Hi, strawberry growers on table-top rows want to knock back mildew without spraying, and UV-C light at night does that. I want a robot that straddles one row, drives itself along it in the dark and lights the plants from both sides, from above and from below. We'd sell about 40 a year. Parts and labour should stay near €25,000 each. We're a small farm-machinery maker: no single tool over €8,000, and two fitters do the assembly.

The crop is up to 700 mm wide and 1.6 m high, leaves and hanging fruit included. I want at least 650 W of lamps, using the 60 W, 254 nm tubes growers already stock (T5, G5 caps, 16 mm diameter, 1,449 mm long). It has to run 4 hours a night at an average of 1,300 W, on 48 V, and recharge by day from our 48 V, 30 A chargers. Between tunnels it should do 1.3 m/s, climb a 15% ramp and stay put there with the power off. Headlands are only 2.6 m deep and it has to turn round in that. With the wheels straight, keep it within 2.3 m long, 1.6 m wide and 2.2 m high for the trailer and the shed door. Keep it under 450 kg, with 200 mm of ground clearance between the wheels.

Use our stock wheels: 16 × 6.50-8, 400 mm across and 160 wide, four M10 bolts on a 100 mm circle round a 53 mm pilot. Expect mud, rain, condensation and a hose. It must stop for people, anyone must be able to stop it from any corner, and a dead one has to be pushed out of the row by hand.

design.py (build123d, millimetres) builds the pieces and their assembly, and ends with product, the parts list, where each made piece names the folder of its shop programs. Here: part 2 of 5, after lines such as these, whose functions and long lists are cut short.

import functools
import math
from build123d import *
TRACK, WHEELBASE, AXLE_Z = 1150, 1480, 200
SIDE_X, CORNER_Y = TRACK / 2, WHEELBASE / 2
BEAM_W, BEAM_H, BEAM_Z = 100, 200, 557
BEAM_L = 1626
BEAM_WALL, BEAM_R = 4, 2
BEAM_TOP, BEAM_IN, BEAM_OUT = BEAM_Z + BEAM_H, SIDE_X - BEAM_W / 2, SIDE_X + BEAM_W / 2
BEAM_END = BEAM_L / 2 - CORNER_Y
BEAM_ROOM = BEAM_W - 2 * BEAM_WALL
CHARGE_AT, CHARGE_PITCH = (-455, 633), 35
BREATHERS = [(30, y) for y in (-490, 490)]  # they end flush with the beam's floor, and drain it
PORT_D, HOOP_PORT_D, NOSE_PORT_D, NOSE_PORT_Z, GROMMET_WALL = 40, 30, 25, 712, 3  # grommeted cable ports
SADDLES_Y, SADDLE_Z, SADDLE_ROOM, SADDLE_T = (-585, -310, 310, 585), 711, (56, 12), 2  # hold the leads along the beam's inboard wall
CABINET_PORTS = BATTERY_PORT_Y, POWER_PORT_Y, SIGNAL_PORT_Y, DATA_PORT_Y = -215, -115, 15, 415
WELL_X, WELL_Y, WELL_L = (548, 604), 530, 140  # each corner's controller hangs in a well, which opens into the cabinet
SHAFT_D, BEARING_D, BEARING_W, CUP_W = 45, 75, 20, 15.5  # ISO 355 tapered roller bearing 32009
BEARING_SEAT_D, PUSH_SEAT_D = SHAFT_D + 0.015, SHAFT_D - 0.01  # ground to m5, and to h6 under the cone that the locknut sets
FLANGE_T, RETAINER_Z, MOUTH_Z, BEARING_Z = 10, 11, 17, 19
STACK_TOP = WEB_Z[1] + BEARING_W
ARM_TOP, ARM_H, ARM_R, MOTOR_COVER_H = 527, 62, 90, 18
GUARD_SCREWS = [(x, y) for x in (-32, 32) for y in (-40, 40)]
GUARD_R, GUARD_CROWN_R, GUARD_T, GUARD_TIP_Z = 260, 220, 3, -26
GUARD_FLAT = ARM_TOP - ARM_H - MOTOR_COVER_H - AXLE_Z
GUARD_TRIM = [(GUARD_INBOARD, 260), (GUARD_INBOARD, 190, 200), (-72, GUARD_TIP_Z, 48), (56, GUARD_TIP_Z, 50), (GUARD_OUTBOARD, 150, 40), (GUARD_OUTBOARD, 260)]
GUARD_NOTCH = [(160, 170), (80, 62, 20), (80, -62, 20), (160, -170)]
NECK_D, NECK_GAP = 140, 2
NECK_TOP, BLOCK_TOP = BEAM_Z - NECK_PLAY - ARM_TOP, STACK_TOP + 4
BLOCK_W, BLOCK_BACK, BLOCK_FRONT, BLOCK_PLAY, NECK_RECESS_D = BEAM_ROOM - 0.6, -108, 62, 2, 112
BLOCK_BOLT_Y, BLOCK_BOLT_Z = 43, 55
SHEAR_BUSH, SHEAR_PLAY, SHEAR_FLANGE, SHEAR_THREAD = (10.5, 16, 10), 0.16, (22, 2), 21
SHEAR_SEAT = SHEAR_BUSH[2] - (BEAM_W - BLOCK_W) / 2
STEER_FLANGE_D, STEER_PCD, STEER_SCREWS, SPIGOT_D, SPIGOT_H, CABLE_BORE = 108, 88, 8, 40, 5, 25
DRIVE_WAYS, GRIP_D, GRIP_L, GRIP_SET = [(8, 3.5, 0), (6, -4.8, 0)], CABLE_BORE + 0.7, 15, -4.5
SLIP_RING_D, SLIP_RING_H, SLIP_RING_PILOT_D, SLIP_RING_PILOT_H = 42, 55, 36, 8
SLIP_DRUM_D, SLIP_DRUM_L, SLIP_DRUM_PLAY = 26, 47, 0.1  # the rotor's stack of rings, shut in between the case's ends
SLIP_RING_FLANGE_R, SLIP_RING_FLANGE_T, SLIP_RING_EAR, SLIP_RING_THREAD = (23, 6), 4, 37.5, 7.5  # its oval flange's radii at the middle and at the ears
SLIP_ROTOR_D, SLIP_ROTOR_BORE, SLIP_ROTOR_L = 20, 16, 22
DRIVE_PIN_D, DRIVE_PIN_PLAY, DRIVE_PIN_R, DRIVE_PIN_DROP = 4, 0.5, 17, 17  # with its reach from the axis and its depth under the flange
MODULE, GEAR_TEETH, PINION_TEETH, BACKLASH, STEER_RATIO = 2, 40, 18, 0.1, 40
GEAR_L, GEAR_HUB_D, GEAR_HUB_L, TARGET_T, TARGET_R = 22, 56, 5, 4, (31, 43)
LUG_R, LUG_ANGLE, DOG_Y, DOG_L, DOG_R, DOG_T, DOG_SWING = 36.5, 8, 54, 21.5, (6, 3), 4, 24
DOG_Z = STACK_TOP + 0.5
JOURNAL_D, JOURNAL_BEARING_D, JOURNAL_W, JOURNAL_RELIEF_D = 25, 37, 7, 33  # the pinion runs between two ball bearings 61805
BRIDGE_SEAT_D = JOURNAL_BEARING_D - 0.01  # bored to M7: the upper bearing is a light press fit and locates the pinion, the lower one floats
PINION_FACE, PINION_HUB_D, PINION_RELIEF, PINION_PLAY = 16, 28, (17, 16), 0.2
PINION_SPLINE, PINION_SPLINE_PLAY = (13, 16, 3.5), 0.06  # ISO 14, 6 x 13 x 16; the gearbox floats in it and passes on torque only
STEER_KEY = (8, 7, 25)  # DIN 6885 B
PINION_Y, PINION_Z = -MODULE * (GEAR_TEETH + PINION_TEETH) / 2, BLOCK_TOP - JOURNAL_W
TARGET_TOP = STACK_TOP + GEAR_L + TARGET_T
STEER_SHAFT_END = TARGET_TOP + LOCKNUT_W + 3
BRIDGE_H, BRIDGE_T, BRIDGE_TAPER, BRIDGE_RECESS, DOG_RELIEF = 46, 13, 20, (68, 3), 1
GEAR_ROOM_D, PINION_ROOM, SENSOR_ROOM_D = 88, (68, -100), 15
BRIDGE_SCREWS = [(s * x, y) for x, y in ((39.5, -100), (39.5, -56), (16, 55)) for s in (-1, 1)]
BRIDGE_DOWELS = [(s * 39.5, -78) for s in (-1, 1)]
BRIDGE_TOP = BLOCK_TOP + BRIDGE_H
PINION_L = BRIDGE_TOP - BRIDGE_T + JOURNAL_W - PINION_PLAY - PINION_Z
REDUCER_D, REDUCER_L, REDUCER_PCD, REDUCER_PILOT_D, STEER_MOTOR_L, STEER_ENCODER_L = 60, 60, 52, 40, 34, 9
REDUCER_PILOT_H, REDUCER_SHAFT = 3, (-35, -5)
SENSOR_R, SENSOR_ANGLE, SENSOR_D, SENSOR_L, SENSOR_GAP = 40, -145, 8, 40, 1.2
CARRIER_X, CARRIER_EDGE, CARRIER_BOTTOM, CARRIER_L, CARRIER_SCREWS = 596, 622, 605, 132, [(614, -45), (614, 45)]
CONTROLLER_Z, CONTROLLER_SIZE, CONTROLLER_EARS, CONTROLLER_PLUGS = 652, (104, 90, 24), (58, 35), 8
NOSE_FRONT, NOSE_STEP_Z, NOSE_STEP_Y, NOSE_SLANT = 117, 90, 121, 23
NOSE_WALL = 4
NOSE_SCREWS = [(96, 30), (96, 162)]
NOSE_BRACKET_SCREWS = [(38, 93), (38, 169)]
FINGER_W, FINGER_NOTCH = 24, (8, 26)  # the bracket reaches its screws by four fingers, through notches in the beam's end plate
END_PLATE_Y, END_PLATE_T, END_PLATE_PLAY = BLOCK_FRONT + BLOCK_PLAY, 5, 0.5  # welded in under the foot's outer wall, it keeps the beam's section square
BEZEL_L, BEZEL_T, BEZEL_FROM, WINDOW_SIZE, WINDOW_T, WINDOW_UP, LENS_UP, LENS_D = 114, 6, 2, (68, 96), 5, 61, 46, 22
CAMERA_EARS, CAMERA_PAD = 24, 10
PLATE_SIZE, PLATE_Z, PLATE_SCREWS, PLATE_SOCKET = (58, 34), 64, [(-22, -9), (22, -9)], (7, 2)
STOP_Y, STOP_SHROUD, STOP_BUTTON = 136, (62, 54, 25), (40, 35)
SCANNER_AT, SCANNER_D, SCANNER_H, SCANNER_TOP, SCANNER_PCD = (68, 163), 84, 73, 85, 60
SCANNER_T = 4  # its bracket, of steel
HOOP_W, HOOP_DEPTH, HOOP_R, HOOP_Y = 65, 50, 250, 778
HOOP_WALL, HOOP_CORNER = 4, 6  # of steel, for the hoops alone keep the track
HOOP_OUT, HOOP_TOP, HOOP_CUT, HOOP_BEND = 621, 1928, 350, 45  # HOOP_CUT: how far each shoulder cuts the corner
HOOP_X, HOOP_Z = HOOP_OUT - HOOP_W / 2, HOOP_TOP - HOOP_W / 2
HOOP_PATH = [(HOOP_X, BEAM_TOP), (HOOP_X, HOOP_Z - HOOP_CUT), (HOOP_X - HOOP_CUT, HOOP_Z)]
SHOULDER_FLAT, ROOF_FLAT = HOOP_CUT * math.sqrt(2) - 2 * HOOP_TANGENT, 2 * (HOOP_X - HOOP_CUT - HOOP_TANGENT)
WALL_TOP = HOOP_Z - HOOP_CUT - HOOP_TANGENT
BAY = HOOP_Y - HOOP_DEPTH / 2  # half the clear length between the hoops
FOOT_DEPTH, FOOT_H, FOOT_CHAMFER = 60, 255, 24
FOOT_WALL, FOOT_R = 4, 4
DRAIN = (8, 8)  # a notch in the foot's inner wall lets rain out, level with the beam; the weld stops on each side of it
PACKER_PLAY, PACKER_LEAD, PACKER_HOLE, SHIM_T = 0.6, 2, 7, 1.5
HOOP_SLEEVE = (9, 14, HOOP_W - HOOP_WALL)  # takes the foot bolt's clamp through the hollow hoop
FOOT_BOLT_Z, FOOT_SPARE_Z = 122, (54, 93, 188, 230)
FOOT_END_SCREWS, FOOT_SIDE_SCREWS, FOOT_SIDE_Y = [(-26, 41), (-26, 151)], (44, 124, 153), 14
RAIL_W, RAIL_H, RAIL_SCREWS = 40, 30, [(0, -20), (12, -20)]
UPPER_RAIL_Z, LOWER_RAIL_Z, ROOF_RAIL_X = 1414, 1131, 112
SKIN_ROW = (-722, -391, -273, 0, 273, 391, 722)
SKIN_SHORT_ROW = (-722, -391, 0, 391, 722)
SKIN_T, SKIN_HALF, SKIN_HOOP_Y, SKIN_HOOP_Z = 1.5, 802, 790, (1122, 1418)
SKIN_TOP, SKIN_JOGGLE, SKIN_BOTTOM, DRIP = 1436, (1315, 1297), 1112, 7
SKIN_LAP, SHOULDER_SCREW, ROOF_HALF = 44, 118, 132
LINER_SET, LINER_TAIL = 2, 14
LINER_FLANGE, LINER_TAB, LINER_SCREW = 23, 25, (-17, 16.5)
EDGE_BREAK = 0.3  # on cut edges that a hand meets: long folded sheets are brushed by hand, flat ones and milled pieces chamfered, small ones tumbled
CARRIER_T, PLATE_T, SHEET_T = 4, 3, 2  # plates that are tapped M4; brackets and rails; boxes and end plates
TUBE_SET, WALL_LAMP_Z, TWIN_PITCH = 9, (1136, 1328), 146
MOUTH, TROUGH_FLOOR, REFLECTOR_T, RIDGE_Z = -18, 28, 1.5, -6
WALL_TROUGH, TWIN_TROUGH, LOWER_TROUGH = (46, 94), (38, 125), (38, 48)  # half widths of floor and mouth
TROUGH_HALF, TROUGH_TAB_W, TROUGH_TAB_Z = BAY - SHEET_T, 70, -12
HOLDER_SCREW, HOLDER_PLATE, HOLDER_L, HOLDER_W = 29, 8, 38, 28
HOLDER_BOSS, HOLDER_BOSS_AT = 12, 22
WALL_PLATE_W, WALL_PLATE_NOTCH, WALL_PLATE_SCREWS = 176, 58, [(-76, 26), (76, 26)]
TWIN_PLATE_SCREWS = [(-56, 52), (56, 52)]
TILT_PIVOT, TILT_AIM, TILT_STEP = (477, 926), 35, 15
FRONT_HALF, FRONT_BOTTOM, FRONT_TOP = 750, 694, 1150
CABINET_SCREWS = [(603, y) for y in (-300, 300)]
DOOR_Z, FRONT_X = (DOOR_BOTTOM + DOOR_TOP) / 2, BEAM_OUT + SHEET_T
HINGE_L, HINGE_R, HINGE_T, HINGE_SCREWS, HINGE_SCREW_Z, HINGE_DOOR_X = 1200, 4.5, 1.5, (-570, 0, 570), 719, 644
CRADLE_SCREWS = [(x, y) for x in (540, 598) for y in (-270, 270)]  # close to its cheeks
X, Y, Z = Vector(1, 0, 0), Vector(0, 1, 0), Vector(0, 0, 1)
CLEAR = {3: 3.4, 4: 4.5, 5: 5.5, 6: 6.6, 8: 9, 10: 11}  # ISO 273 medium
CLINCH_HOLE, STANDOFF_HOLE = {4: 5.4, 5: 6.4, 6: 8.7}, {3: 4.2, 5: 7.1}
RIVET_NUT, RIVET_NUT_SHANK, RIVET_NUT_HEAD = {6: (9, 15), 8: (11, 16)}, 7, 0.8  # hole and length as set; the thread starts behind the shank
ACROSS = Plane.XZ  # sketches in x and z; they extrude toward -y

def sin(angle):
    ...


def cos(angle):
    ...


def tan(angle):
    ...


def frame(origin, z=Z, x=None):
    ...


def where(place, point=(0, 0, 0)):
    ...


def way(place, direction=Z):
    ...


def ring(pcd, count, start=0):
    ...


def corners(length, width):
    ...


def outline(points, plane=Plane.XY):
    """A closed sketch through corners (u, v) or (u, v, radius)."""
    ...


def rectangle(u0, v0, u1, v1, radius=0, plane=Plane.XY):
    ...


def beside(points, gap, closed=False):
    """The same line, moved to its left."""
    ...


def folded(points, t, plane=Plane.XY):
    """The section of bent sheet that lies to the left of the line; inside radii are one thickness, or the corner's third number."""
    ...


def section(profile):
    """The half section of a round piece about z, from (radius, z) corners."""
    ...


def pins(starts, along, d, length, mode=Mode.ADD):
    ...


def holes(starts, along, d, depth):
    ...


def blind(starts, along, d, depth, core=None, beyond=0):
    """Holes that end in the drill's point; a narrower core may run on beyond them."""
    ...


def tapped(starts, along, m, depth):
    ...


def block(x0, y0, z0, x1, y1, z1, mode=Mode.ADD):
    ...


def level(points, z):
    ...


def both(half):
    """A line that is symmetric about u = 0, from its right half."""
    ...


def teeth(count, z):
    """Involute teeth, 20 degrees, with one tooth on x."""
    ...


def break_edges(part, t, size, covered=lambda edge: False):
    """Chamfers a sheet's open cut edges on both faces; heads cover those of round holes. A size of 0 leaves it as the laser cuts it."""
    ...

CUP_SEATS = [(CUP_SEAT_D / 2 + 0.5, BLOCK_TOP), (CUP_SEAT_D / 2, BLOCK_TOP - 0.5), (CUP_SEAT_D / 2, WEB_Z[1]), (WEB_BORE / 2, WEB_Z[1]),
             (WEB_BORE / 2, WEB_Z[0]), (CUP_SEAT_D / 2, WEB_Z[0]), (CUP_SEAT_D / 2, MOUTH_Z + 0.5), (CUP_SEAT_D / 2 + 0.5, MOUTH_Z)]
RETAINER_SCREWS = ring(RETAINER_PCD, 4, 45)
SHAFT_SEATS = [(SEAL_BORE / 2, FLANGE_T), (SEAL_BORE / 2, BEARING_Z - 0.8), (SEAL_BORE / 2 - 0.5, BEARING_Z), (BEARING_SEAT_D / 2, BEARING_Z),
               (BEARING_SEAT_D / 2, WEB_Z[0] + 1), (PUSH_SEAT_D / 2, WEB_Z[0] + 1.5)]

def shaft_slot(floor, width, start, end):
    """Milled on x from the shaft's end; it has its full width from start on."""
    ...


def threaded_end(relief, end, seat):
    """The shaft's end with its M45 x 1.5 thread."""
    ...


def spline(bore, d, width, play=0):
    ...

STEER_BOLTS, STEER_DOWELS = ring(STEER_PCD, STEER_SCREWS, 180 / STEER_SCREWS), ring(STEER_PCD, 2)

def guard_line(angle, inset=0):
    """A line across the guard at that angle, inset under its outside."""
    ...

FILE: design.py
GUARD_ANGLES = [2.5 * k for k in range(-42, 43)]


def make_wheel_guard():
    wires = []
    for angle in GUARD_ANGLES:
        outside, inside = guard_line(angle), guard_line(angle, GUARD_T)
        wires.append(Wire([outside, Edge.make_line(outside @ 1, inside @ 1), inside, Edge.make_line(inside @ 0, outside @ 0)]))
    with BuildPart() as guard:
        add(Solid.make_loft(wires))
        extrude(outline(GUARD_TRIM, ACROSS), GUARD_R + 20, both=True, mode=Mode.INTERSECT)
        extrude(outline(GUARD_NOTCH, Plane.XY.offset(AXLE_Z / 2)), GUARD_R, mode=Mode.SUBTRACT)
        split(bisect_by=Plane.XY.offset(GUARD_FLAT), keep=Keep.BOTTOM)
        holes(level(GUARD_SCREWS, GUARD_FLAT), -Z, CLEAR[4], 10)
    return guard.part


# ---------------------------------------------------------------- steering unit
GEAR_SEAT_D = SHAFT_D - 0.04
STEER_SHAFT_PROFILE = [(CABLE_BORE / 2 + 3, -SPIGOT_H), (SPIGOT_D / 2 - 0.52, -SPIGOT_H), (SPIGOT_D / 2 - 0.02, 0.5 - SPIGOT_H), (SPIGOT_D / 2 - 0.02, 0), (STEER_FLANGE_D / 2 - 0.5, 0),
                       (STEER_FLANGE_D / 2, 0.5), (STEER_FLANGE_D / 2, FLANGE_T), *SHAFT_SEATS, (PUSH_SEAT_D / 2, STACK_TOP - 1), (GEAR_SEAT_D / 2, STACK_TOP - 0.5),
                       *threaded_end(TARGET_TOP - 1, STEER_SHAFT_END, GEAR_SEAT_D), (CABLE_BORE / 2 + 2, STEER_SHAFT_END), (CABLE_BORE / 2, STEER_SHAFT_END - 2), (CABLE_BORE / 2, 3 - SPIGOT_H)]
KEY_Z, KEY_FLOOR, GEAR_KEYWAY = STACK_TOP + 0.5, SHAFT_D / 2 - 4, SHAFT_D / 2 + 3.3
KEYSEAT = (KEY_FLOOR, STEER_KEY[0], KEY_Z, STEER_SHAFT_END)  # it also takes the washer's tab
DRIVE_NOTCH = (0, DRIVE_PIN_D + DRIVE_PIN_PLAY, BRIDGE_TOP - DRIVE_PIN_DROP - DRIVE_PIN_D / 2, STEER_SHAFT_END)  # from the keyseat's floor into the cable bore
GEAR_R, PINION_R = (MODULE * (count + 2) / 2 for count in (GEAR_TEETH, PINION_TEETH))
GEAR_PROFILE = [(SHAFT_D / 2 + 0.5, 0), (LUG_R + 0.5, 0), (LUG_R + 0.5, GEAR_HUB_L), (GEAR_R, GEAR_HUB_L), (GEAR_R, GEAR_L), (SHAFT_D / 2 + 0.5, GEAR_L), (SHAFT_D / 2, GEAR_L - 0.5), (SHAFT_D / 2, 0.5)]
JOURNAL_SEAT_D, PINION_TEETH_Z = JOURNAL_D + 0.01, STACK_TOP + GEAR_HUB_L - PINION_Z  # ground to k5
PINION_PROFILE = [(JOURNAL_SEAT_D / 2 - 0.5, 0), (JOURNAL_SEAT_D / 2, 0.5), (JOURNAL_SEAT_D / 2, JOURNAL_W), (PINION_HUB_D / 2, JOURNAL_W), (PINION_HUB_D / 2, PINION_L - JOURNAL_W),
                  (JOURNAL_SEAT_D / 2, PINION_L - JOURNAL_W), (JOURNAL_SEAT_D / 2, PINION_L - 0.5), (JOURNAL_SEAT_D / 2 - 0.5, PINION_L),
                  (PINION_SPLINE[0] / 2 + 1, PINION_L), (PINION_SPLINE[0] / 2, PINION_L - 1), (PINION_SPLINE[0] / 2, PINION_RELIEF[1]), (PINION_RELIEF[0] / 2, PINION_RELIEF[1]), (PINION_RELIEF[0] / 2, 0)]
SENSOR_AT = (SENSOR_R * cos(SENSOR_ANGLE), SENSOR_R * sin(SENSOR_ANGLE))
REDUCER_SCREWS = [(x, PINION_Y + y) for x, y in ring(REDUCER_PCD, 4, 45)]
SLIP_RING_SCREWS = ring(2 * SLIP_RING_EAR, 2)
BLOCK_BOLTS = [(side, y) for side in (-1, 1) for y in (-BLOCK_BOLT_Y, BLOCK_BOLT_Y)]
SHEAR_R = (SHEAR_BUSH[1] - SHEAR_PLAY) / 2
SHEAR_BUSH_PROFILE = [(SHEAR_BUSH[0] / 2, -SHEAR_BUSH[2]), (SHEAR_R - 0.3, -SHEAR_BUSH[2]), (SHEAR_R, 0.3 - SHEAR_BUSH[2]), (SHEAR_R, 0),
                      (SHEAR_FLANGE[0] / 2, 0), (SHEAR_FLANGE[0] / 2, SHEAR_FLANGE[1] - 0.5), (SHEAR_FLANGE[0] / 2 - 0.5, SHEAR_FLANGE[1]), (SHEAR_BUSH[0] / 2, SHEAR_FLANGE[1])]
CONTROLLER_SCREWS = [(y, CONTROLLER_Z + z) for y, z in corners(2 * CONTROLLER_EARS[0], 2 * CONTROLLER_EARS[1])]


def make_steering_shaft():
    with BuildPart() as shaft:
        revolve(section(STEER_SHAFT_PROFILE), Axis.Z)
        holes(level(STEER_BOLTS, 0), Z, 8, FLANGE_T)
        holes(level(STEER_DOWELS, 0), Z, 6, FLANGE_T)
        extrude(shaft_slot(*KEYSEAT), STEER_KEY[1], mode=Mode.SUBTRACT)
        extrude(shaft_slot(*DRIVE_NOTCH), SHAFT_D / 2, mode=Mode.SUBTRACT)
    return shaft.part


def cable_ways(ways, z, length):
    for d, x, y in ways:
        holes([(x, y, z)], Z, d, length)


def make_cable_grip():
    """The shaft's bore squeezes it onto the cables. Its holes lie to one side, so that they pass the drive motor."""
    with BuildPart() as grip:
        pins([(0, 0, 0)], Z, GRIP_D, GRIP_L)
        with Locations((0, GRIP_SET)):
            cable_ways(DRIVE_WAYS, 0, GRIP_L)
    return grip.part


def make_slip_ring_case():
    """z = 0 is the face on the bridge. The stator's two tails are potted into its top; brushes and bearings are left undrawn"""
    r, pilot, (middle, ear) = SLIP_RING_D / 2, SLIP_RING_PILOT_D / 2 - 0.05, SLIP_RING_FLANGE_R
    flank = math.degrees(math.asin((middle - ear) / SLIP_RING_EAR))
    x, y = middle / sin(flank), middle / cos(flank)
    with BuildPart() as case:
        revolve(section([(0, -SLIP_RING_PILOT_H), (pilot - 1, -SLIP_RING_PILOT_H), (pilot, 1 - SLIP_RING_PILOT_H), (pilot, 0), (r, 0), (r, SLIP_RING_H, 2), (0, SLIP_RING_H)]), Axis.Z)
        extrude(outline([(x, 0, ear), (0, y, middle), (-x, 0, ear), (0, -y, middle)]), SLIP_RING_FLANGE_T, dir=Z)
        holes(level(SLIP_RING_SCREWS, 0), Z, CLEAR[4], SLIP_RING_FLANGE_T)
        holes([(0, 0, 0)], -Z, SLIP_ROTOR_D + SLIP_DRUM_PLAY, SLIP_RING_PILOT_H)
        holes([(0, 0, 0)], Z, SLIP_DRUM_D + SLIP_DRUM_PLAY, SLIP_DRUM_L + SLIP_DRUM_PLAY)
    return case.part


def make_slip_ring_rotor():
    """Its two tails leave by the hollow stub; the drive pin lies on x."""
    r, bore, shoulder = SLIP_ROTOR_D / 2, SLIP_ROTOR_BORE / 2, SLIP_DRUM_PLAY / 2
    with BuildPart() as rotor:
        revolve(section([(bore, -SLIP_ROTOR_L), (r - 1, -SLIP_ROTOR_L), (r, 1 - SLIP_ROTOR_L), (r, shoulder), (0, shoulder), (0, -SLIP_RING_PILOT_H), (bore, -SLIP_RING_PILOT_H)]), Axis.Z)
        pins([(0, 0, shoulder)], Z, SLIP_DRUM_D, SLIP_DRUM_L)
        pins([(DRIVE_PIN_R, 0, -DRIVE_PIN_DROP)], -X, DRIVE_PIN_D, DRIVE_PIN_R - (r + bore) / 2)
    return rotor.part


def make_key():
    w, h, length = STEER_KEY
    with BuildPart() as key:
        block(0, -w / 2, 0, h, w / 2, length)
    return key.part


def housing_block():
    return rectangle(-BLOCK_W / 2, BLOCK_BACK, BLOCK_W / 2, BLOCK_FRONT, 3, Plane.XY.offset(NECK_TOP))


def dog_outline(swing=0, play=0):
    """About the dog's pin; with a swing, all that it sweeps."""
    boss, nose = (r + play for r in DOG_R)
    flank = 90 - math.degrees(math.asin((boss - nose) / DOG_L))
    polar = lambda r, angle: Vector(r * sin(angle), -r * cos(angle))
    with BuildSketch() as sketch:
        with BuildLine():
            ends = [(polar(boss, side * (swing + flank)), *[polar(DOG_L, side * swing) + polar(nose, side * angle) for angle in (swing + flank, (swing + flank) / 2, 0)]) for side in (-1, 1)]
            for root, *tip in ends:
                Line(root, tip[0])
                ThreePointArc(*tip)
            ThreePointArc(ends[0][0], (0, boss), ends[1][0])
            if swing:
                Line(ends[0][-1], ends[1][-1])
        make_face()
    return sketch.sketch


def dog_pocket():
    return Pos(0, DOG_Y, DOG_Z) * dog_outline(DOG_SWING, 0.1)


def bearing_seat(d, beyond):
    """For a pinion bearing that goes in along z; the relief clears its inner ring."""
    r, relief, depth = d / 2, JOURNAL_RELIEF_D / 2, JOURNAL_W
    with BuildPart(mode=Mode.PRIVATE) as seat:
        revolve(section([(0, 0), (r + 0.3, 0), (r, 0.3), (r, depth), (relief, depth), (relief, depth + beyond), (0, depth + beyond)]), Axis.Z)
    return seat.part


def make_steering_housing():
    with BuildPart() as housing:
        pins([(0, 0, NECK_GAP)], Z, NECK_D, NECK_TOP - NECK_GAP)
        extrude(housing_block(), BLOCK_TOP - NECK_TOP)
        revolve(section([(0, BLOCK_TOP), *CUP_SEATS, (NECK_RECESS_D / 2, MOUTH_Z), (NECK_RECESS_D / 2, 0), (0, 0)]), Axis.Z, mode=Mode.SUBTRACT)
        add(frame((0, PINION_Y, BLOCK_TOP), -Z) * bearing_seat(JOURNAL_BEARING_D, 1.5), mode=Mode.SUBTRACT)
        extrude(dog_pocket(), DOG_T, dir=Z, mode=Mode.SUBTRACT)
        blind([(0, DOG_Y, DOG_Z)], -Z, 6, 12)
        tapped(level(RETAINER_SCREWS, MOUTH_Z), Z, 5, 12)
        for side, y in BLOCK_BOLTS:
            holes([(side * BLOCK_W / 2, y, BLOCK_BOLT_Z)], -side * X, SHEAR_BUSH[1], SHEAR_SEAT)
            tapped([(side * (BLOCK_W / 2 - SHEAR_SEAT), y, BLOCK_BOLT_Z)], -side * X, 10, SHEAR_THREAD)
        tapped(level(BRIDGE_SCREWS, BLOCK_TOP), -Z, 5, 12)
        blind(level(BRIDGE_DOWELS, BLOCK_TOP), -Z, 4, 7)
    return housing.part


def make_shear_bush():
    with BuildPart() as bush:
        revolve(section(SHEAR_BUSH_PROFILE), Axis.Z)
    return bush.part


def make_stop_dog():
    with BuildPart() as dog:
        extrude(dog_outline(), DOG_T, dir=Z)
        holes([(0, 0, 0)], Z, 6.2, DOG_T)
    return dog.part


def gear_hub():
    """With the stop lug, which points away from the dog when the wheel runs straight ahead."""
    tip, r = LUG_R * tan(LUG_ANGLE / 2), GEAR_HUB_D / 2
    with BuildSketch() as sketch:
        Circle(r)
        add(outline([(0, 0), (-tip, -LUG_R, 0.5), (tip, -LUG_R, 0.5)]))
        fillet(sketch.vertices().filter_by(lambda corner: -r < corner.Y < -r / 2), 3.5)
    return sketch.sketch


def make_steering_gear():
    with BuildPart() as gear:
        extrude(teeth(GEAR_TEETH, GEAR_HUB_L), GEAR_L - GEAR_HUB_L)
        extrude(gear_hub(), GEAR_HUB_L)
        revolve(section([(0, 0), GEAR_PROFILE[0], *GEAR_PROFILE[:-4:-1], (0, GEAR_L)]), Axis.Z, mode=Mode.SUBTRACT)
        block(0, -STEER_KEY[0] / 2, 0, GEAR_KEYWAY, STEER_KEY[0] / 2, GEAR_L, Mode.SUBTRACT)
    return gear.part


def make_steering_pinion():
    with BuildPart() as pinion:
        extrude(teeth(PINION_TEETH, PINION_TEETH_Z), PINION_FACE)
        holes([(0, 0, 0)], Z, PINION_RELIEF[0], PINION_L)
        revolve(section(PINION_PROFILE), Axis.Z)
        extrude(Pos(0, 0, PINION_RELIEF[1]) * spline(*PINION_SPLINE), PINION_L - PINION_RELIEF[1], mode=Mode.SUBTRACT)
    return pinion.part


def make_homing_target():
    """A half circle, whose edge passes the sensor at straight ahead: the sensor always tells on which side the wheel stands."""
    low, high = TARGET_R
    with BuildPart() as target:
        with BuildSketch():
            Circle(high)
            Rectangle(2 * high, high, rotation=SENSOR_ANGLE, align=(Align.CENTER, Align.MIN), mode=Mode.INTERSECT)
            Circle(low)
            Circle(SHAFT_D / 2 + 0.1, mode=Mode.SUBTRACT)
            add(rectangle(0, -STEER_KEY[0] / 2 - 0.1, GEAR_KEYWAY, STEER_KEY[0] / 2 + 0.1), mode=Mode.SUBTRACT)
        extrude(amount=TARGET_T)
    return target.part


def bridge_outline():
    """It tapers toward the beam's end, past the nose bracket's fingers."""
    return outline(both([(BLOCK_W / 2, BLOCK_BACK, 3), (BLOCK_W / 2, BRIDGE_TAPER, 10), (BRIDGE_TAPER, BLOCK_FRONT, 5)]))


def gear_room():
    width, back = PINION_ROOM
    with BuildSketch() as sketch:
        Circle(GEAR_ROOM_D / 2)
        add(rectangle(-width / 2, back, width / 2, 0, 11))
    return sketch.sketch


def make_reducer_bridge():
    """z = 0 stands on the steering housing."""
    with BuildPart() as bridge:
        extrude(bridge_outline(), BRIDGE_H, dir=Z)
        extrude(gear_room(), BRIDGE_H - BRIDGE_T, mode=Mode.SUBTRACT)
        holes([(*SENSOR_AT, 0)], Z, SENSOR_ROOM_D, BRIDGE_H - BRIDGE_T)
        extrude(Pos(0, 0, -DOG_Z) * dog_pocket(), DOG_RELIEF, dir=Z, mode=Mode.SUBTRACT)
        holes([(0, 0, BRIDGE_H - BRIDGE_T)], Z, *BRIDGE_RECESS)
        holes([(0, 0, BRIDGE_H)], -Z, SLIP_RING_PILOT_D, BRIDGE_T)
        tapped(level(SLIP_RING_SCREWS, BRIDGE_H), -Z, 4, SLIP_RING_THREAD)
        add(Pos(0, PINION_Y, BRIDGE_H - BRIDGE_T) * bearing_seat(BRIDGE_SEAT_D, BRIDGE_T), mode=Mode.SUBTRACT)
        holes([(0, PINION_Y, BRIDGE_H)], -Z, REDUCER_PILOT_D, REDUCER_PILOT_H + 0.5)
        holes(level(REDUCER_SCREWS + BRIDGE_SCREWS, 0), Z, CLEAR[5], BRIDGE_H)
        holes([(*SENSOR_AT, 0)], Z, SENSOR_D, BRIDGE_H)  # M8 x 1
        blind(level(BRIDGE_DOWELS, 0), Z, 4, 7)
    return bridge.part


def make_reducer_case():
    """z = 0 is the face on the bridge."""
    with BuildPart() as case:
        revolve(section([(9, -REDUCER_PILOT_H), (REDUCER_PILOT_D / 2 - 0.02, -REDUCER_PILOT_H), (REDUCER_PILOT_D / 2 - 0.02, 0), (REDUCER_D / 2, 0), (REDUCER_D / 2, REDUCER_L), (6, REDUCER_L), (6, REDUCER_L - 8), (25, REDUCER_L - 8), (25, 18), (9, 18)]), Axis.Z)
        holes(level(ring(REDUCER_PCD, 4, 45), 0), Z, 5, 10)
    return case.part


def make_reducer_carrier():
    end, shoulder = REDUCER_SHAFT
    with BuildPart() as carrier:
        extrude(Pos(0, 0, end) * spline(*PINION_SPLINE, PINION_SPLINE_PLAY), shoulder - end)
        pins([(0, 0, shoulder)], Z, 17.95, 18.1 - shoulder)
        pins([(0, 0, 18.1)], Z, 46, 6)
        pins(level(ring(29, 3), 24.1), Z, 19, 26)
    return carrier.part


def make_steering_stator():
    with BuildPart() as stator:
        revolve(section([(6, 0), (REDUCER_D / 2, 0), (REDUCER_D / 2, STEER_MOTOR_L), (6, STEER_MOTOR_L), (6, STEER_MOTOR_L - 5), (19, STEER_MOTOR_L - 5), (19, 6), (6, 6)]), Axis.Z)
        block(-4, -26, 14, 14, -40, 32)
    return stator.part


def make_steering_rotor():
    with BuildPart() as rotor:
        revolve(section([(0, -34), (4, -34), (4, -8), (5.97, -8), (5.97, 6.1), (18.5, 6.1), (18.5, STEER_MOTOR_L - 5.1), (5.97, STEER_MOTOR_L - 5.1), (5.97, STEER_MOTOR_L + 4), (0, STEER_MOTOR_L + 4)]), Axis.Z)
    return rotor.part


def make_steering_encoder():
    with BuildPart() as encoder:
        revolve(section([(6.5, 0), (24, 0), (24, STEER_ENCODER_L, 3), (0, STEER_ENCODER_L), (0, 5), (6.5, 5)]), Axis.Z)
    return encoder.part


def make_homing_sensor():
    with BuildPart() as sensor:
        pins([(0, 0, 0)], Z, SENSOR_D, SENSOR_L)
    return sensor.part

def make_controller_carrier():
    """Hangs in its well from the cabinet's floor; with two screws out it lifts into the cabinet."""
    back, floor = CARRIER_X + CARRIER_T, BEAM_TOP + SHEET_T
    with BuildPart() as carrier:
        extrude(folded([(back, CARRIER_BOTTOM), (back, floor), (CARRIER_EDGE, floor)], CARRIER_T, ACROSS), CARRIER_L / 2, both=True)
        holes(level(CARRIER_SCREWS, floor), Z, CLEAR[6], CARRIER_T)
        holes([(CARRIER_X, y, z) for y, z in CONTROLLER_SCREWS], X, 4, CARRIER_T)
    return carrier.part


def housing(size, ears, fins=0):
    """A bought electric unit on z = 0: its case, and a base plate that is screwed down by its ears."""
    length, width, height = size
    reach = max(x for x, y in ears) + 7
    extrude(rectangle(-length / 2, -width / 2, length / 2, width / 2, 3), height)
    extrude(rectangle(-reach, -width / 2, reach, width / 2, 3), 2)
    holes(level(ears, 0), Z, CLEAR[4], 2)
    if fins:
        with Locations((0, 0, height)):
            with GridLocations(length / (fins + 1), 1, fins, 1):
                Box(length / (fins + 1) / 2, width, height / 3, mode=Mode.SUBTRACT)


def make_motor_controller():
    length, width, height = CONTROLLER_SIZE
    with BuildPart() as controller:
        housing(CONTROLLER_SIZE, corners(2 * CONTROLLER_EARS[0], 2 * CONTROLLER_EARS[1]), 9)
        block(3 - length / 2, width / 2, 1, length / 2 - 3, width / 2 + CONTROLLER_PLUGS, height - 1)
    return controller.part


# ---------------------------------------------------------------- beams and noses
def steering_slot(end):
    return rectangle(-BEAM_ROOM / 2, end * (CORNER_Y + BLOCK_BACK - BLOCK_PLAY), BEAM_ROOM / 2, end * (CORNER_Y + END_PLATE_Y), 5, Plane.XY.offset(-BEAM_H / 2))


def well(end, z):
    return rectangle(WELL_X[0], end * WELL_Y - WELL_L / 2, WELL_X[1], end * WELL_Y + WELL_L / 2, 6, Plane.XY.offset(z))


WELL_SCREWS = [(x, end * WELL_Y + y) for end in (-1, 1) for x, y in CARRIER_SCREWS]
CHARGE_SCREWS = corners(CHARGE_PITCH, CHARGE_PITCH)
SHEAR_HOLES = [(-BEAM_W / 2, end * CORNER_Y + y, ARM_TOP + BLOCK_BOLT_Z - BEAM_Z - BEAM_H / 2) for end in (-1, 1) for y in (-BLOCK_BOLT_Y, BLOCK_BOLT_Y)]
RIVET_NUT_HOLES = [((x - SIDE_X, y, up * BEAM_H / 2), -up * Z, RIVET_NUT[m][0]) for m, up, points in ((6, 1, CABINET_SCREWS + WELL_SCREWS), (8, -1, CRADLE_SCREWS)) for x, y in points]


def make_beam():
    """About the middle of its section; x points outboard."""
    up = lambda z: z - BEAM_Z - BEAM_H / 2
    top, side = BEAM_H / 2, BEAM_W / 2
    with BuildPart() as beam:
        with BuildSketch(ACROSS):
            RectangleRounded(BEAM_W, BEAM_H, BEAM_R)
            Rectangle(BEAM_ROOM, BEAM_H - 2 * BEAM_WALL, mode=Mode.SUBTRACT)
        extrude(amount=BEAM_L / 2, both=True)
        for end in (-1, 1):
            extrude(steering_slot(end), BEAM_WALL, dir=Z, mode=Mode.SUBTRACT)
            holes([(-side, end * (CORNER_Y + y), z - top) for y, z in NOSE_BRACKET_SCREWS], X, CLEAR[6], BEAM_W)
            holes([(HOOP_X - SIDE_X, end * HOOP_Y, top)], -Z, HOOP_PORT_D, BEAM_WALL)
            extrude(Pos(-SIDE_X, 0, 0) * well(end, top), BEAM_WALL, dir=-Z, mode=Mode.SUBTRACT)
        holes(SHEAR_HOLES, X, SHEAR_BUSH[1], BEAM_W)
        holes([(0, y, top) for y in CABINET_PORTS], -Z, PORT_D, BEAM_WALL)
        holes([(side, y, up(HINGE_SCREW_Z)) for y in HINGE_SCREWS], -X, 4, BEAM_WALL)
        holes([(side, CHARGE_AT[0], up(CHARGE_AT[1]))], -X, 24.5, BEAM_WALL)
        holes([(side, CHARGE_AT[0] + y, up(CHARGE_AT[1] + z)) for y, z in CHARGE_SCREWS], -X, 4, BEAM_WALL)
        holes([(0, BATTERY_PORT_Y, -top)], Z, PORT_D, BEAM_WALL)
        for at, along, d in RIVET_NUT_HOLES:
            with Locations(frame(at, -along)):
                CounterSinkHole(d / 2, d / 2 + RIVET_NUT_HEAD, BEAM_WALL + 1, 90)
        holes(level(BREATHERS, -top), Z, 12, BEAM_WALL)  # M12 x 1.5
    return beam.part


def make_beam_end_plate():
    """y counts from the beam's underside."""
    half, (depth, width) = (BEAM_ROOM - END_PLATE_PLAY) / 2, FINGER_NOTCH
    with BuildPart() as plate:
        with BuildSketch():
            add(rectangle(-half, BEAM_WALL, half, BEAM_H - BEAM_WALL - END_PLATE_PLAY, 2))
            with Locations(*[(x, z) for x in (-half, half) for _, z in NOSE_BRACKET_SCREWS]):
                RectangleRounded(2 * depth, width, 3, mode=Mode.SUBTRACT)
        extrude(amount=END_PLATE_T)
        holes([(0, NOSE_PORT_Z - BEAM_Z, 0)], Z, NOSE_PORT_D, END_PLATE_T)
    return plate.part


def foot_chamfer():
    corner = (-BEAM_W / 2, FOOT_H)
    return outline([(corner[0] - 1, corner[1] - FOOT_CHAMFER - 1), (corner[0] + FOOT_CHAMFER + 1, corner[1] + 1), (corner[0] - 1, corner[1] + 1)], ACROSS)


def foot_side(x0, x1):
    return rectangle(x0, 0, x1, FOOT_H, plane=ACROSS) - foot_chamfer()


def foot_drain():
    width, height = DRAIN
    return rectangle(-width / 2, -height, width / 2, height, 3.5, ACROSS)


def make_hoop_foot(hand):
    """x points outboard, and hand times y to the beam's end."""
    with BuildPart() as foot:
        with BuildSketch():
            RectangleRounded(BEAM_W, FOOT_DEPTH, FOOT_R)
            Rectangle(BEAM_W - 2 * FOOT_WALL, FOOT_DEPTH - 2 * FOOT_WALL, mode=Mode.SUBTRACT)
        extrude(amount=FOOT_H)
        extrude(foot_chamfer(), FOOT_DEPTH, both=True, mode=Mode.SUBTRACT)
        holes([(BEAM_W / 2, 0, FOOT_BOLT_Z)], -X, CLEAR[8], FOOT_WALL)
        holes([(BEAM_W / 2, 0, z) for z in FOOT_SPARE_Z], -X, CLEAR[5], FOOT_WALL)
        holes([(x, hand * FOOT_DEPTH / 2, z) for x, z in FOOT_END_SCREWS], -hand * Y, PACKER_HOLE, FOOT_WALL)
        holes([(-BEAM_W / 2, hand * FOOT_SIDE_Y, z) for z in FOOT_SIDE_SCREWS], X, CLEAR[5], FOOT_WALL)
        extrude(foot_drain(), FOOT_DEPTH, dir=-hand * Y, mode=Mode.SUBTRACT)
    return foot.part


PACKER_X, PACKER_HALF = (FOOT_WALL + SHIM_T - BEAM_W / 2, HOOP_OUT - HOOP_W - SIDE_X), FOOT_DEPTH / 2 - FOOT_WALL - PACKER_PLAY / 2


def packer_side():
    (x0, x1), lead = PACKER_X, PACKER_LEAD
    return outline([(x0, lead), (x0 + lead, 0), (x1 - lead, 0), (x1, lead), (x1, FOOT_H), (x0, FOOT_H)], ACROSS) - foot_chamfer()


def make_foot_packer():
    """Drops into the foot once the hoop is in, with the shim's thickness as play; drilled for either hand."""
    with BuildPart() as packer:
        extrude(packer_side(), PACKER_HALF, both=True)
        holes([(PACKER_X[0], 0, FOOT_BOLT_Z)], X, 8, PACKER_X[1] - PACKER_X[0])
        for hand in (-1, 1):
            tapped([(x, hand * PACKER_HALF, z) for x, z in FOOT_END_SCREWS], -hand * Y, 6, 14)
            tapped([(PACKER_X[0], hand * (FOOT_SIDE_Y - PACKER_PLAY / 2), z) for z in FOOT_SIDE_SCREWS], X, 5, 9.5)
    return packer.part


def make_foot_shim():
    """Goes behind the packer once the hoop is bolted; its thickness is picked to fill the gap."""
    with BuildPart() as shim:
        extrude(rectangle(1 - PACKER_HALF, 0, PACKER_HALF - 1, FOOT_H - FOOT_CHAMFER, 2), SHIM_T)
        holes([(hand * FOOT_SIDE_Y, z, 0) for hand in (-1, 1) for z in FOOT_SIDE_SCREWS], Z, CLEAR[6], SHIM_T)
    return shim.part


SLANT = frame((0, NOSE_STEP_Y, NOSE_STEP_Z), (0, cos(NOSE_SLANT), -sin(NOSE_SLANT)), -X)
PLATE_PLACE = frame((0, NOSE_FRONT, PLATE_Z), Y, -X)


def on_plate(points, y):
    return [(-u, y, PLATE_Z + v) for u, v in points]


def make_nose():
    tip = NOSE_STEP_Y + (BEAM_H - NOSE_STEP_Z) * tan(NOSE_SLANT)
    side = [(BEAM_END, 0), (NOSE_FRONT, 0), (NOSE_FRONT, NOSE_STEP_Z), (NOSE_STEP_Y, NOSE_STEP_Z), (tip, BEAM_H), (BEAM_END, BEAM_H)]
    with BuildPart() as nose:
        extrude(outline(side, Plane.YZ), BEAM_W / 2, both=True)
        extrude(rectangle(-BEAM_W / 2, 0, BEAM_W / 2, BEAM_H, BEAM_R, ACROSS), -tip, mode=Mode.INTERSECT)
        extrude(outline(beside(side, NOSE_WALL), Plane.YZ), BEAM_ROOM / 2 + 0.15, both=True, mode=Mode.SUBTRACT)
        pad = [(LENS_UP - 15, -1), (LENS_UP - 15, -CAMERA_PAD), (LENS_UP + 15, -CAMERA_PAD), (LENS_UP + 40, -1)]
        extrude(SLANT * outline(pad, Plane.YZ), CAMERA_EARS + 8, both=True)
        with Locations(SLANT):
            holes([(0, LENS_UP, 0)], -Z, LENS_D + 0.6, CAMERA_PAD)
            holes([(x, LENS_UP, -CAMERA_PAD) for x in (-CAMERA_EARS, CAMERA_EARS)], Z, 2.3, CAMERA_PAD - 1.5)
        holes([(-BEAM_W / 2, y, z) for y, z in NOSE_SCREWS], X, CLEAR[4], BEAM_W)
        holes([(0, STOP_Y, BEAM_H)], -Z, 22.5, NOSE_WALL)  # IEC 60947-5-1, 22 mm
        holes(on_plate(PLATE_SCREWS, NOSE_FRONT), -Y, CLEAR[4], NOSE_WALL)
        holes(on_plate([PLATE_SOCKET], NOSE_FRONT), -Y, 18, NOSE_WALL)
    return nose.part


def make_nose_bracket():
    """Reaches out of the beam's end and carries the nose."""
    (y, low), (_, high), w = *NOSE_BRACKET_SCREWS, FINGER_W / 2
    web, half, back, root = NOSE_FRONT - NOSE_WALL, BEAM_ROOM / 2, y - w, BEAM_END + 5
    cheek = [(back, low - w, 4), (root, low - w, 4), (root, 16, 4), (web + 1, 16), (web + 1, NOSE_STEP_Z - 2), (web - 7, NOSE_STEP_Z - 2), (web - 7, high + w, 4),
             (back, high + w, 4), (back, high - w, 4), (root, high - w, 4), (root, low + w, 4), (back, low + w, 4)]
    with BuildPart() as bracket:
        extrude(folded([(half, back), (half, web), (-half, web), (-half, back)], PLATE_T), BEAM_H)
        extrude(outline(cheek, Plane.YZ), half, both=True, mode=Mode.INTERSECT)
        holes([(-half, y, z) for y, z in NOSE_SCREWS], X, CLINCH_HOLE[4], BEAM_ROOM)
        holes([(-half, y, z) for y, z in NOSE_BRACKET_SCREWS], X, CLINCH_HOLE[6], BEAM_ROOM)
        holes(on_plate(PLATE_SCREWS, web), -Y, CLINCH_HOLE[4], PLATE_T)
        holes(on_plate([PLATE_SOCKET], web), -Y, 18, PLATE_T)
    return bracket.part


def window_outline(play=0):
    w, h = WINDOW_SIZE[0] / 2 + play, WINDOW_SIZE[1] / 2 + play
    return rectangle(-w, WINDOW_UP - h, w, WINDOW_UP + h, 5 + play)


def make_bezel():
    with BuildPart() as bezel:
        extrude(rectangle(-BEAM_W / 2, BEZEL_FROM, BEAM_W / 2, BEZEL_FROM + BEZEL_L, 4), BEZEL_T)
        extrude(window_outline(0.3), BEZEL_T, mode=Mode.SUBTRACT)
    return bezel.part


def make_window():
    with BuildPart() as window:
        extrude(window_outline(), WINDOW_T)
        holes([(0, LENS_UP, 0)], Z, LENS_D + 0.6, WINDOW_T)
    return window.part


def make_camera():
    with BuildPart() as camera:
        pins([(0, 0, 0)], Z, LENS_D, CAMERA_PAD + WINDOW_T)
        extrude(rectangle(-CAMERA_EARS - 5, -12, CAMERA_EARS + 5, 12, 3), -2)
        extrude(rectangle(-15, -15, 15, 15, 3), -26)
        holes([(x, 0, 0) for x in (-CAMERA_EARS, CAMERA_EARS)], -Z, 3.2, 2)
    return camera.part


def make_port_plate():
    with BuildPart() as plate:
        extrude(rectangle(-PLATE_SIZE[0] / 2, -PLATE_SIZE[1] / 2, PLATE_SIZE[0] / 2, PLATE_SIZE[1] / 2, 4), PLATE_T)
        holes(level(PLATE_SCREWS, 0), Z, CLEAR[4], PLATE_T)
        holes([(*PLATE_SOCKET, 0)], Z, 16, PLATE_T)  # M16 x 1.5
    return plate.part


def make_sensor_socket():
    with BuildPart() as socket:
        revolve(section([(0, -20), (7, -20), (7, -8), (8, -8), (8, 0), (11, 0), (11, 3, 1), (7, 3), (7, 5), (0, 5)]), Axis.Z)
    return socket.part


def make_stop_shroud():
    low, high, h = STOP_SHROUD
    with BuildPart() as shroud:
        revolve(section([(0, -22), (10, -22), (10, -12), (11, -12), (11, 0), (low / 2, 0), (high / 2, h, 2), (STOP_BUTTON[0] / 2 + 1, h), (STOP_BUTTON[0] / 2 + 1, 8), (6, 8), (6, -6), (0, -6)]), Axis.Z)
    return shroud.part


def make_stop_button():
    d, h = STOP_BUTTON
    with BuildPart() as button:
        revolve(section([(0, 0), (5.95, 0), (5.95, 14), (d / 2, 14), (d / 2, h, 3), (0, h)]), Axis.Z)
    return button.part


def make_ring_nut(bore):
    with BuildPart() as nut:
        with BuildSketch():
            RegularPolygon(bore / 2 + 3, 8)
            Circle(bore / 2, mode=Mode.SUBTRACT)
        extrude(amount=5)
    return nut.part


SCANNER_SCREWS = [(SCANNER_AT[0] + x, SCANNER_AT[1] + y) for x, y in ring(SCANNER_PCD, 4, 45)]


def make_scanner_bracket():
    (x, y), r, half, root, top = SCANNER_AT, SCANNER_D / 2 + 2, PLATE_SIZE[0] / 2 + 3, NOSE_FRONT + 2 * SCANNER_T, SCANNER_TOP + SCANNER_T
    with BuildPart() as bracket:
        extrude(folded([(root + 4, top), (NOSE_FRONT, top), (NOSE_FRONT, PLATE_Z - PLATE_SIZE[1] / 2)], SCANNER_T, Plane.YZ), half, both=True)
        extrude(outline([(-half, root + 1), (x + r, root + 1, r - 8), (x + r, y + r, r), (x - r, y + r, r), (-half, root + 14, 6)], Plane.XY.offset(SCANNER_TOP)), SCANNER_T)
        holes(level(SCANNER_SCREWS, SCANNER_TOP), Z, CLEAR[4], SCANNER_T)
        holes(on_plate(PLATE_SCREWS, NOSE_FRONT), Y, CLEAR[4], SCANNER_T)
        holes(on_plate([PLATE_SOCKET], NOSE_FRONT), Y, 17, SCANNER_T)
    return bracket.part


SCANNER_BAND, SCANNER_PLUG = (-29, -55), (-58, -16)


def make_scanner_body():
    """It hangs upside down from z = 0."""
    r, (high, low) = SCANNER_D / 2, SCANNER_BAND
    with BuildPart() as body:
        revolve(section([(0, 0), (r, 0), (r, high + 3), (r - 2, high), (r - 6, high), (r - 6, low), (r - 2, low), (r, low - 4), (r, -SCANNER_H, 3), (0, -SCANNER_H)]), Axis.Z)
        pins([(SCANNER_PLUG[0], 0, SCANNER_PLUG[1])], X, 17, 25)
        with Locations((0, 0, -SCANNER_H)):
            with PolarLocations(r - 9, 24):
                Box(22, 3, 14, mode=Mode.SUBTRACT)
        holes(level(ring(SCANNER_PCD, 4, 45), 0), -Z, 4, 10)
    return body.part


def make_scanner_window():
    r, (high, low) = SCANNER_D / 2, SCANNER_BAND
    with BuildPart() as window:
        revolve(section([(r - 6, high), (r - 2, high), (r - 2, low), (r - 6, low)]), Axis.Z)
    return window.part


def make_socket(flange, d, h, screws=()):
    """A square-flanged power socket with its cap or plug."""
    with BuildPart() as socket:
        extrude(rectangle(-flange / 2, -flange / 2, flange / 2, flange / 2, 4), 4)
        revolve(section([(0, -16), (12, -16), (12, 0), (d / 2, 0), (d / 2, h, 4), (0, h)]), Axis.Z)
        if screws:
            holes(level(screws, 0), Z, CLEAR[4], 4)
    return socket.part


def make_breather():
    with BuildPart() as breather:
        revolve(section([(0, -BEAM_WALL), (6, -BEAM_WALL), (6, 0), (8.5, 0), (8.5, 6, 2), (0, 6)]), Axis.Z)
    return breather.part


def make_grommet(hole, grip):
    r, bore = hole / 2, hole / 2 - GROMMET_WALL
    with BuildPart() as grommet:
        revolve(section([(bore, -grip - 1), (r, -grip - 1), (r, 0), (r + 3, 0), (r + 3, 2), (bore, 2)]), Axis.Z)
    return grommet.part


def make_sealing_grommet(hole, length, ways):
    """Pushed in along z, up to its flange at z = 0."""
    r = hole / 2
    with BuildPart() as grommet:
        revolve(section([(0, -2), (r + 3, -2), (r + 3, 0), (r, 0), (r, length - 1), (r - 1, length), (0, length)]), Axis.Z)
        cable_ways(ways, -2, length + 2)
    return grommet.part


def make_cable_saddle():
    """Stuck on at z = 0; the catch of its loop is left off"""
    (length, height), t = SADDLE_ROOM, SADDLE_T
    with BuildPart() as saddle:
        extrude(rectangle(-10, -length / 2 - 2 * t, 10, length / 2 + 2 * t, 2), t)
        extrude(rectangle(-length / 2 - t, 0, length / 2 + t, height + 2 * t, t, Plane.YZ), 3, both=True)
        block(-3, -length / 2, t, 3, length / 2, t + height, Mode.SUBTRACT)
    return saddle.part


# ---------------------------------------------------------------- arch
SIDES = [Rot(0, 0, 0), Rot(0, 0, 180)]  # left and right; each is drawn with x outboard
DIAGONAL = Vector(1, 0, 1).normalized()
SHOULDER = frame((HOOP_X - HOOP_CUT / 2, 0, HOOP_Z - HOOP_CUT / 2), DIAGONAL, Y.cross(DIAGONAL))
SHOULDER_FACE = SHOULDER * Pos(0, 0, HOOP_W / 2)
TUBE_IN = HOOP_W / 2 + TUBE_SET
WALL_LAMPS = [side * frame((HOOP_X - TUBE_IN, 0, z), X, -Z) for side in SIDES for z in WALL_LAMP_Z]
TWIN_LAMPS = [side * SHOULDER * Pos(0, 0, -TUBE_IN) for side in SIDES] + [Pos(0, 0, HOOP_Z - TUBE_IN)]
LOWER_LAMP = frame((TILT_PIVOT[0], 0, TILT_PIVOT[1]), (sin(TILT_AIM), 0, -cos(TILT_AIM)), (-cos(TILT_AIM), 0, -sin(TILT_AIM))) * Pos(HOLDER_SCREW, 0, 0)
RAILS = [side * at for side in SIDES for at in (frame((BEAM_OUT, 0, LOWER_RAIL_Z), X, -Z), frame((HOOP_OUT, 0, UPPER_RAIL_Z), X, -Z), Pos(ROOF_RAIL_X, 0, HOOP_TOP))]
LINERS = [side * at for side in SIDES for at in (Pos(HOOP_X - HOOP_R, 0, WALL_TOP) * Rot(0, 90 - HOOP_BEND / 2, 0), Pos(ROOF_FLAT / 2, 0, HOOP_Z - HOOP_R) * Rot(0, HOOP_BEND / 2, 0))]
LINER_R = HOOP_R - HOOP_W / 2 + LINER_SET
LINER_EDGES = [Rot(0, 0, turn) * Rot(0, HOOP_BEND / 2, 0) * Pos(LINER_TAIL, 0, LINER_R) for turn in (0, 180)]


def hoop_screws(places, points, t):
    """Screws that hold a tab or plate, t thick, against the inner face of each hoop."""
    return [at * frame((x, end * (BAY - t), z), -end * Y) for at in places for end in (-1, 1) for x, z in points]


RAIL_SCREW_PLACES = hoop_screws(RAILS, RAIL_SCREWS, PLATE_T)
LINER_SCREW_PLACES = hoop_screws([at * edge for at in LINERS for edge in LINER_EDGES], [LINER_SCREW], SKIN_T)
PLATE_SCREW_PLACES = hoop_screws(WALL_LAMPS, WALL_PLATE_SCREWS, SHEET_T) + hoop_screws(TWIN_LAMPS, TWIN_PLATE_SCREWS, SHEET_T)


def make_hoop():
    """y points to the robot's end."""
    with BuildPart() as hoop:
        with BuildLine(ACROSS):
            FilletPolyline(*both(HOOP_PATH[::-1]), radius=HOOP_R)
        with BuildSketch(Plane.XY.offset(BEAM_TOP)):
            with Locations((-HOOP_X, 0)):
                RectangleRounded(HOOP_W, HOOP_DEPTH, HOOP_CORNER)
                RectangleRounded(HOOP_W - 2 * HOOP_WALL, HOOP_DEPTH - 2 * HOOP_WALL, HOOP_CORNER - HOOP_WALL, mode=Mode.SUBTRACT)
        sweep()
        screws = [at.position for at in RAIL_SCREW_PLACES + LINER_SCREW_PLACES + PLATE_SCREW_PLACES if at.position.Y > 0]
        holes([(p.X, -HOOP_DEPTH / 2, p.Z) for p in screws], Y, 5, HOOP_WALL + 1)
        y = SKIN_HOOP_Y - HOOP_Y
        holes([(x, y, HOOP_TOP) for x in (-ROOF_RAIL_X, ROOF_RAIL_X)], -Z, 5, HOOP_WALL + 1)
        for side, sign in zip(SIDES, (1, -1)):
            holes([(sign * HOOP_OUT, 0, BEAM_TOP + FOOT_BOLT_Z)], -sign * X, CLEAR[8], HOOP_W)
            holes([(sign * HOOP_OUT, 0, BEAM_TOP + FOOT_BOLT_Z)], -sign * X, HOOP_SLEEVE[1] + 0.5, HOOP_WALL)
            holes([(sign * HOOP_OUT, y, z) for z in SKIN_HOOP_Z], -sign * X, 5, HOOP_WALL + 1)
            holes([where(side * SHOULDER, (u, sign * y, HOOP_W / 2)) for u in (-SHOULDER_SCREW, SHOULDER_SCREW)], -way(side * SHOULDER), 5, HOOP_WALL + 1)
    return hoop.part


def make_rail():
    """An angle, open on one side for the driver; z = 0 is the face that the skin lies on."""
    half = RAIL_W / 2
    with BuildPart() as rail:
        extrude(folded([(half, 0), (-half, 0), (-half, -RAIL_H)], PLATE_T, ACROSS), BAY - 2 * PLATE_T, both=True)
        extrude(folded(both([(BAY, 0), (BAY, -RAIL_H)])[::-1], PLATE_T, Plane.YZ.offset(PLATE_T)), half - PLATE_T, both=True)
        holes([(x, -BAY, z) for x, z in RAIL_SCREWS], Y, CLEAR[5], 2 * BAY)
        holes([(0, y, 0) for y in SKIN_ROW], -Z, CLINCH_HOLE[5], PLATE_T)
    return rail.part


def make_liner():
    """About the centre of the hoop's bend."""
    edge = LINER_EDGES[0]
    half = [(0, LINER_R / cos(HOOP_BEND / 2), LINER_R)] + [(p.X, p.Z) for p in (where(edge), where(edge, (0, 0, LINER_FLANGE)))]
    with BuildPart() as liner:
        extrude(folded(both(half), SKIN_T, ACROSS), BAY - 2 * SKIN_T, both=True)
        for at in LINER_EDGES:
            tabs = folded([(-LINER_TAB, -BAY), (0, -BAY), (0, BAY), (-LINER_TAB, BAY)], SKIN_T, Plane(at).offset(3 * SKIN_T))
            extrude(tabs, LINER_FLANGE - 3 * SKIN_T)
            holes([where(at, (LINER_SCREW[0], -BAY, LINER_SCREW[1]))], way(at, Y), CLEAR[5], 2 * BAY)
    return liner.part


def make_side_skin(edge_break=EDGE_BREAK):
    line = [(HOOP_OUT, SKIN_TOP), (HOOP_OUT, SKIN_JOGGLE[0]), (FRONT_X, SKIN_JOGGLE[1])]
    with BuildPart() as skin:
        extrude(folded(line + [(FRONT_X, SKIN_BOTTOM + 2)], SKIN_T, ACROSS), SKIN_HALF, both=True)
        extrude(folded([(FRONT_X, SKIN_BOTTOM + 5), (FRONT_X, SKIN_BOTTOM), (FRONT_X + DRIP, SKIN_BOTTOM - DRIP)], SKIN_T, ACROSS), FRONT_HALF, both=True)
        screws = [(y, UPPER_RAIL_Z) for y in SKIN_ROW] + [(y, LOWER_RAIL_Z) for y in SKIN_SHORT_ROW] + [(end * SKIN_HOOP_Y, z) for end in (-1, 1) for z in SKIN_HOOP_Z]
        holes([(HOOP_OUT, y, z) for y, z in screws], X, CLEAR[5], 20)
        break_edges(skin.part, SKIN_T, edge_break)
    return skin.part


def make_shoulder_skin(edge_break=EDGE_BREAK):
    """z = 0 lies on the hoops' shoulders, and x points down them. It cuts across the hoops' bends; it laps under the roof and over the wall, so that rain runs off."""
    chord = (2 * HOOP_R + HOOP_W) * sin(HOOP_BEND / 2)
    edge = Pos(SHOULDER_FLAT / 2 + chord * cos(HOOP_BEND / 2), 0, -chord * sin(HOOP_BEND / 2)) * Rot(0, HOOP_BEND, 0)
    wall, roof, ends = edge * Pos(0, 0, SKIN_T), SIDES[1] * edge, (-SKIN_HOOP_Y, SKIN_HOOP_Y)
    upper, lower = ([(p.X, p.Z) for p in (where(lap), where(lap, (SKIN_LAP, 0, 0)))] for lap in (roof, wall))
    with BuildPart() as skin:
        extrude(folded([*upper[::-1], *both([(SHOULDER_FLAT / 2, 0)]), *lower], SKIN_T, ACROSS), BAY - 0.5, both=True)
        extrude(rectangle(2 - SHOULDER_FLAT / 2, -SKIN_HALF, SHOULDER_FLAT / 2 - 2, SKIN_HALF, 2), SKIN_T)
        holes(level(corners(2 * SHOULDER_SCREW, 2 * SKIN_HOOP_Y), 0), Z, CLEAR[5], SKIN_T)
        for lap, screws in ((wall, [(WALL_TOP - UPPER_RAIL_Z, y) for y in SKIN_ROW] + [(WALL_TOP - SKIN_HOOP_Z[1], y) for y in ends]),
                            (roof, [(ROOF_FLAT / 2 - ROOF_RAIL_X, y) for y in SKIN_SHORT_ROW + ends])):
            extrude(rectangle(2, -SKIN_HALF, SKIN_LAP, SKIN_HALF, 2, Plane(lap)), SKIN_T)
            holes([where(lap, at) for at in level(screws, 0)], way(lap), CLEAR[5], SKIN_T)
        break_edges(skin.part, SKIN_T, edge_break, covered=lambda edge: 1 < abs(edge.center().Y) < BAY)  # these ends lie between the hoops
    return skin.part


ROOF_SCREWS = [(x, y) for x in (-ROOF_RAIL_X, ROOF_RAIL_X) for y in (-SKIN_HOOP_Y, *SKIN_SHORT_ROW, SKIN_HOOP_Y)]


def make_roof_skin():
    with BuildPart() as skin:
        extrude(rectangle(-ROOF_HALF, -SKIN_HALF, ROOF_HALF, SKIN_HALF, 3), SKIN_T)
        holes(level(ROOF_SCREWS, 0), Z, CLEAR[5], SKIN_T)
        holes([(0, 0, 0)], Z, 22.5, SKIN_T)
    return skin.part


def make_antenna():
    with BuildPart() as antenna:
        revolve(section([(0, -18), (11, -18), (11, 0), (45, 0), (42, 16, 8), (0, 20)]), Axis.Z)
    return antenna.part


# ---------------------------------------------------------------- lamps
def trough(line):
    """A reflector along y, with a tab at each end of its floor for the lamp holders."""
    extrude(folded(line, REFLECTOR_T, ACROSS), TROUGH_HALF - 2 * REFLECTOR_T, both=True)
    back = TROUGH_FLOOR + REFLECTOR_T
    extrude(folded(both([(TROUGH_HALF, back), (TROUGH_HALF, TROUGH_TAB_Z)])[::-1], REFLECTOR_T, Plane.YZ), TROUGH_TAB_W / 2, both=True)
    holes([(x, -TROUGH_HALF, 0) for x in (-HOLDER_SCREW, HOLDER_SCREW)], Y, CLEAR[4], 2 * TROUGH_HALF)
    holes([(0, end * (TROUGH_HALF - REFLECTOR_T - HOLDER_BOSS_AT), back) for end in (-1, 1)], -Z, HOLDER_BOSS + 0.3, REFLECTOR_T)


def make_reflector(floor, mouth):
    with BuildPart() as reflector:
        trough(both([(floor, TROUGH_FLOOR), (mouth, MOUTH)]))
    return reflector.part


def make_twin_reflector():
    """Two of them, turned end for end, meet in the ridge of a twin lamp."""
    (floor, mouth), ridge = TWIN_TROUGH, -TWIN_PITCH / 2
    with BuildPart() as reflector:
        trough([(ridge + REFLECTOR_T, RIDGE_Z), (-floor, TROUGH_FLOOR), (floor, TROUGH_FLOOR), (ridge + mouth, MOUTH)])
    return reflector.part


def make_wall_end_plate():
    """x and y lie as the trough's x and z."""
    half, front = WALL_PLATE_W / 2, MOUTH - 2
    with BuildPart() as plate:
        with BuildSketch():
            add(rectangle(-half, front, half, WALL_PLATE_SCREWS[0][1] + 10, 2))
            with Locations(*[(x, front) for x in (-WALL_PLATE_NOTCH, 0, WALL_PLATE_NOTCH)]):
                SlotOverall(28, 3, rotation=90, mode=Mode.SUBTRACT)
        extrude(amount=SHEET_T)
        holes(level(WALL_PLATE_SCREWS, 0), Z, CLEAR[5], SHEET_T)
        holes([(x, 0, 0) for x in (-HOLDER_SCREW, HOLDER_SCREW)], Z, CLEAR[4], SHEET_T)
    return plate.part


def make_twin_end_plate():
    half, back = TWIN_TROUGH[1] + 1, TWIN_PLATE_SCREWS[0][1] + 9
    with BuildPart() as plate:
        extrude(outline(both([(half, MOUTH - 1, 2), (half, TUBE_SET, 2), (half - 13, TUBE_SET + 4, 2), (half - 13, TROUGH_FLOOR + 2, 2), (half - 44, TROUGH_FLOOR + 10, 2), (half - 58, back, 2)])), SHEET_T)
        holes(level(TWIN_PLATE_SCREWS, 0), Z, CLEAR[5], SHEET_T)
        holes([(x * TWIN_PITCH / 2 + u, 0, 0) for x in (-1, 1) for u in (-HOLDER_SCREW, HOLDER_SCREW)], Z, CLEAR[4], SHEET_T)
    return plate.part


TILT_LOCK = where(LOWER_LAMP, (HOLDER_SCREW, 0, 0))
SECTOR_HOLES = [(TILT_PIVOT[0] - 2 * HOLDER_SCREW * cos(TILT_AIM + k * TILT_STEP), TILT_PIVOT[1] - 2 * HOLDER_SCREW * sin(TILT_AIM + k * TILT_STEP)) for k in range(3)] + \
               [(TILT_LOCK.X + 2 * HOLDER_SCREW * cos(TILT_AIM - k * TILT_STEP), TILT_LOCK.Z + 2 * HOLDER_SCREW * sin(TILT_AIM - k * TILT_STEP)) for k in range(3)]
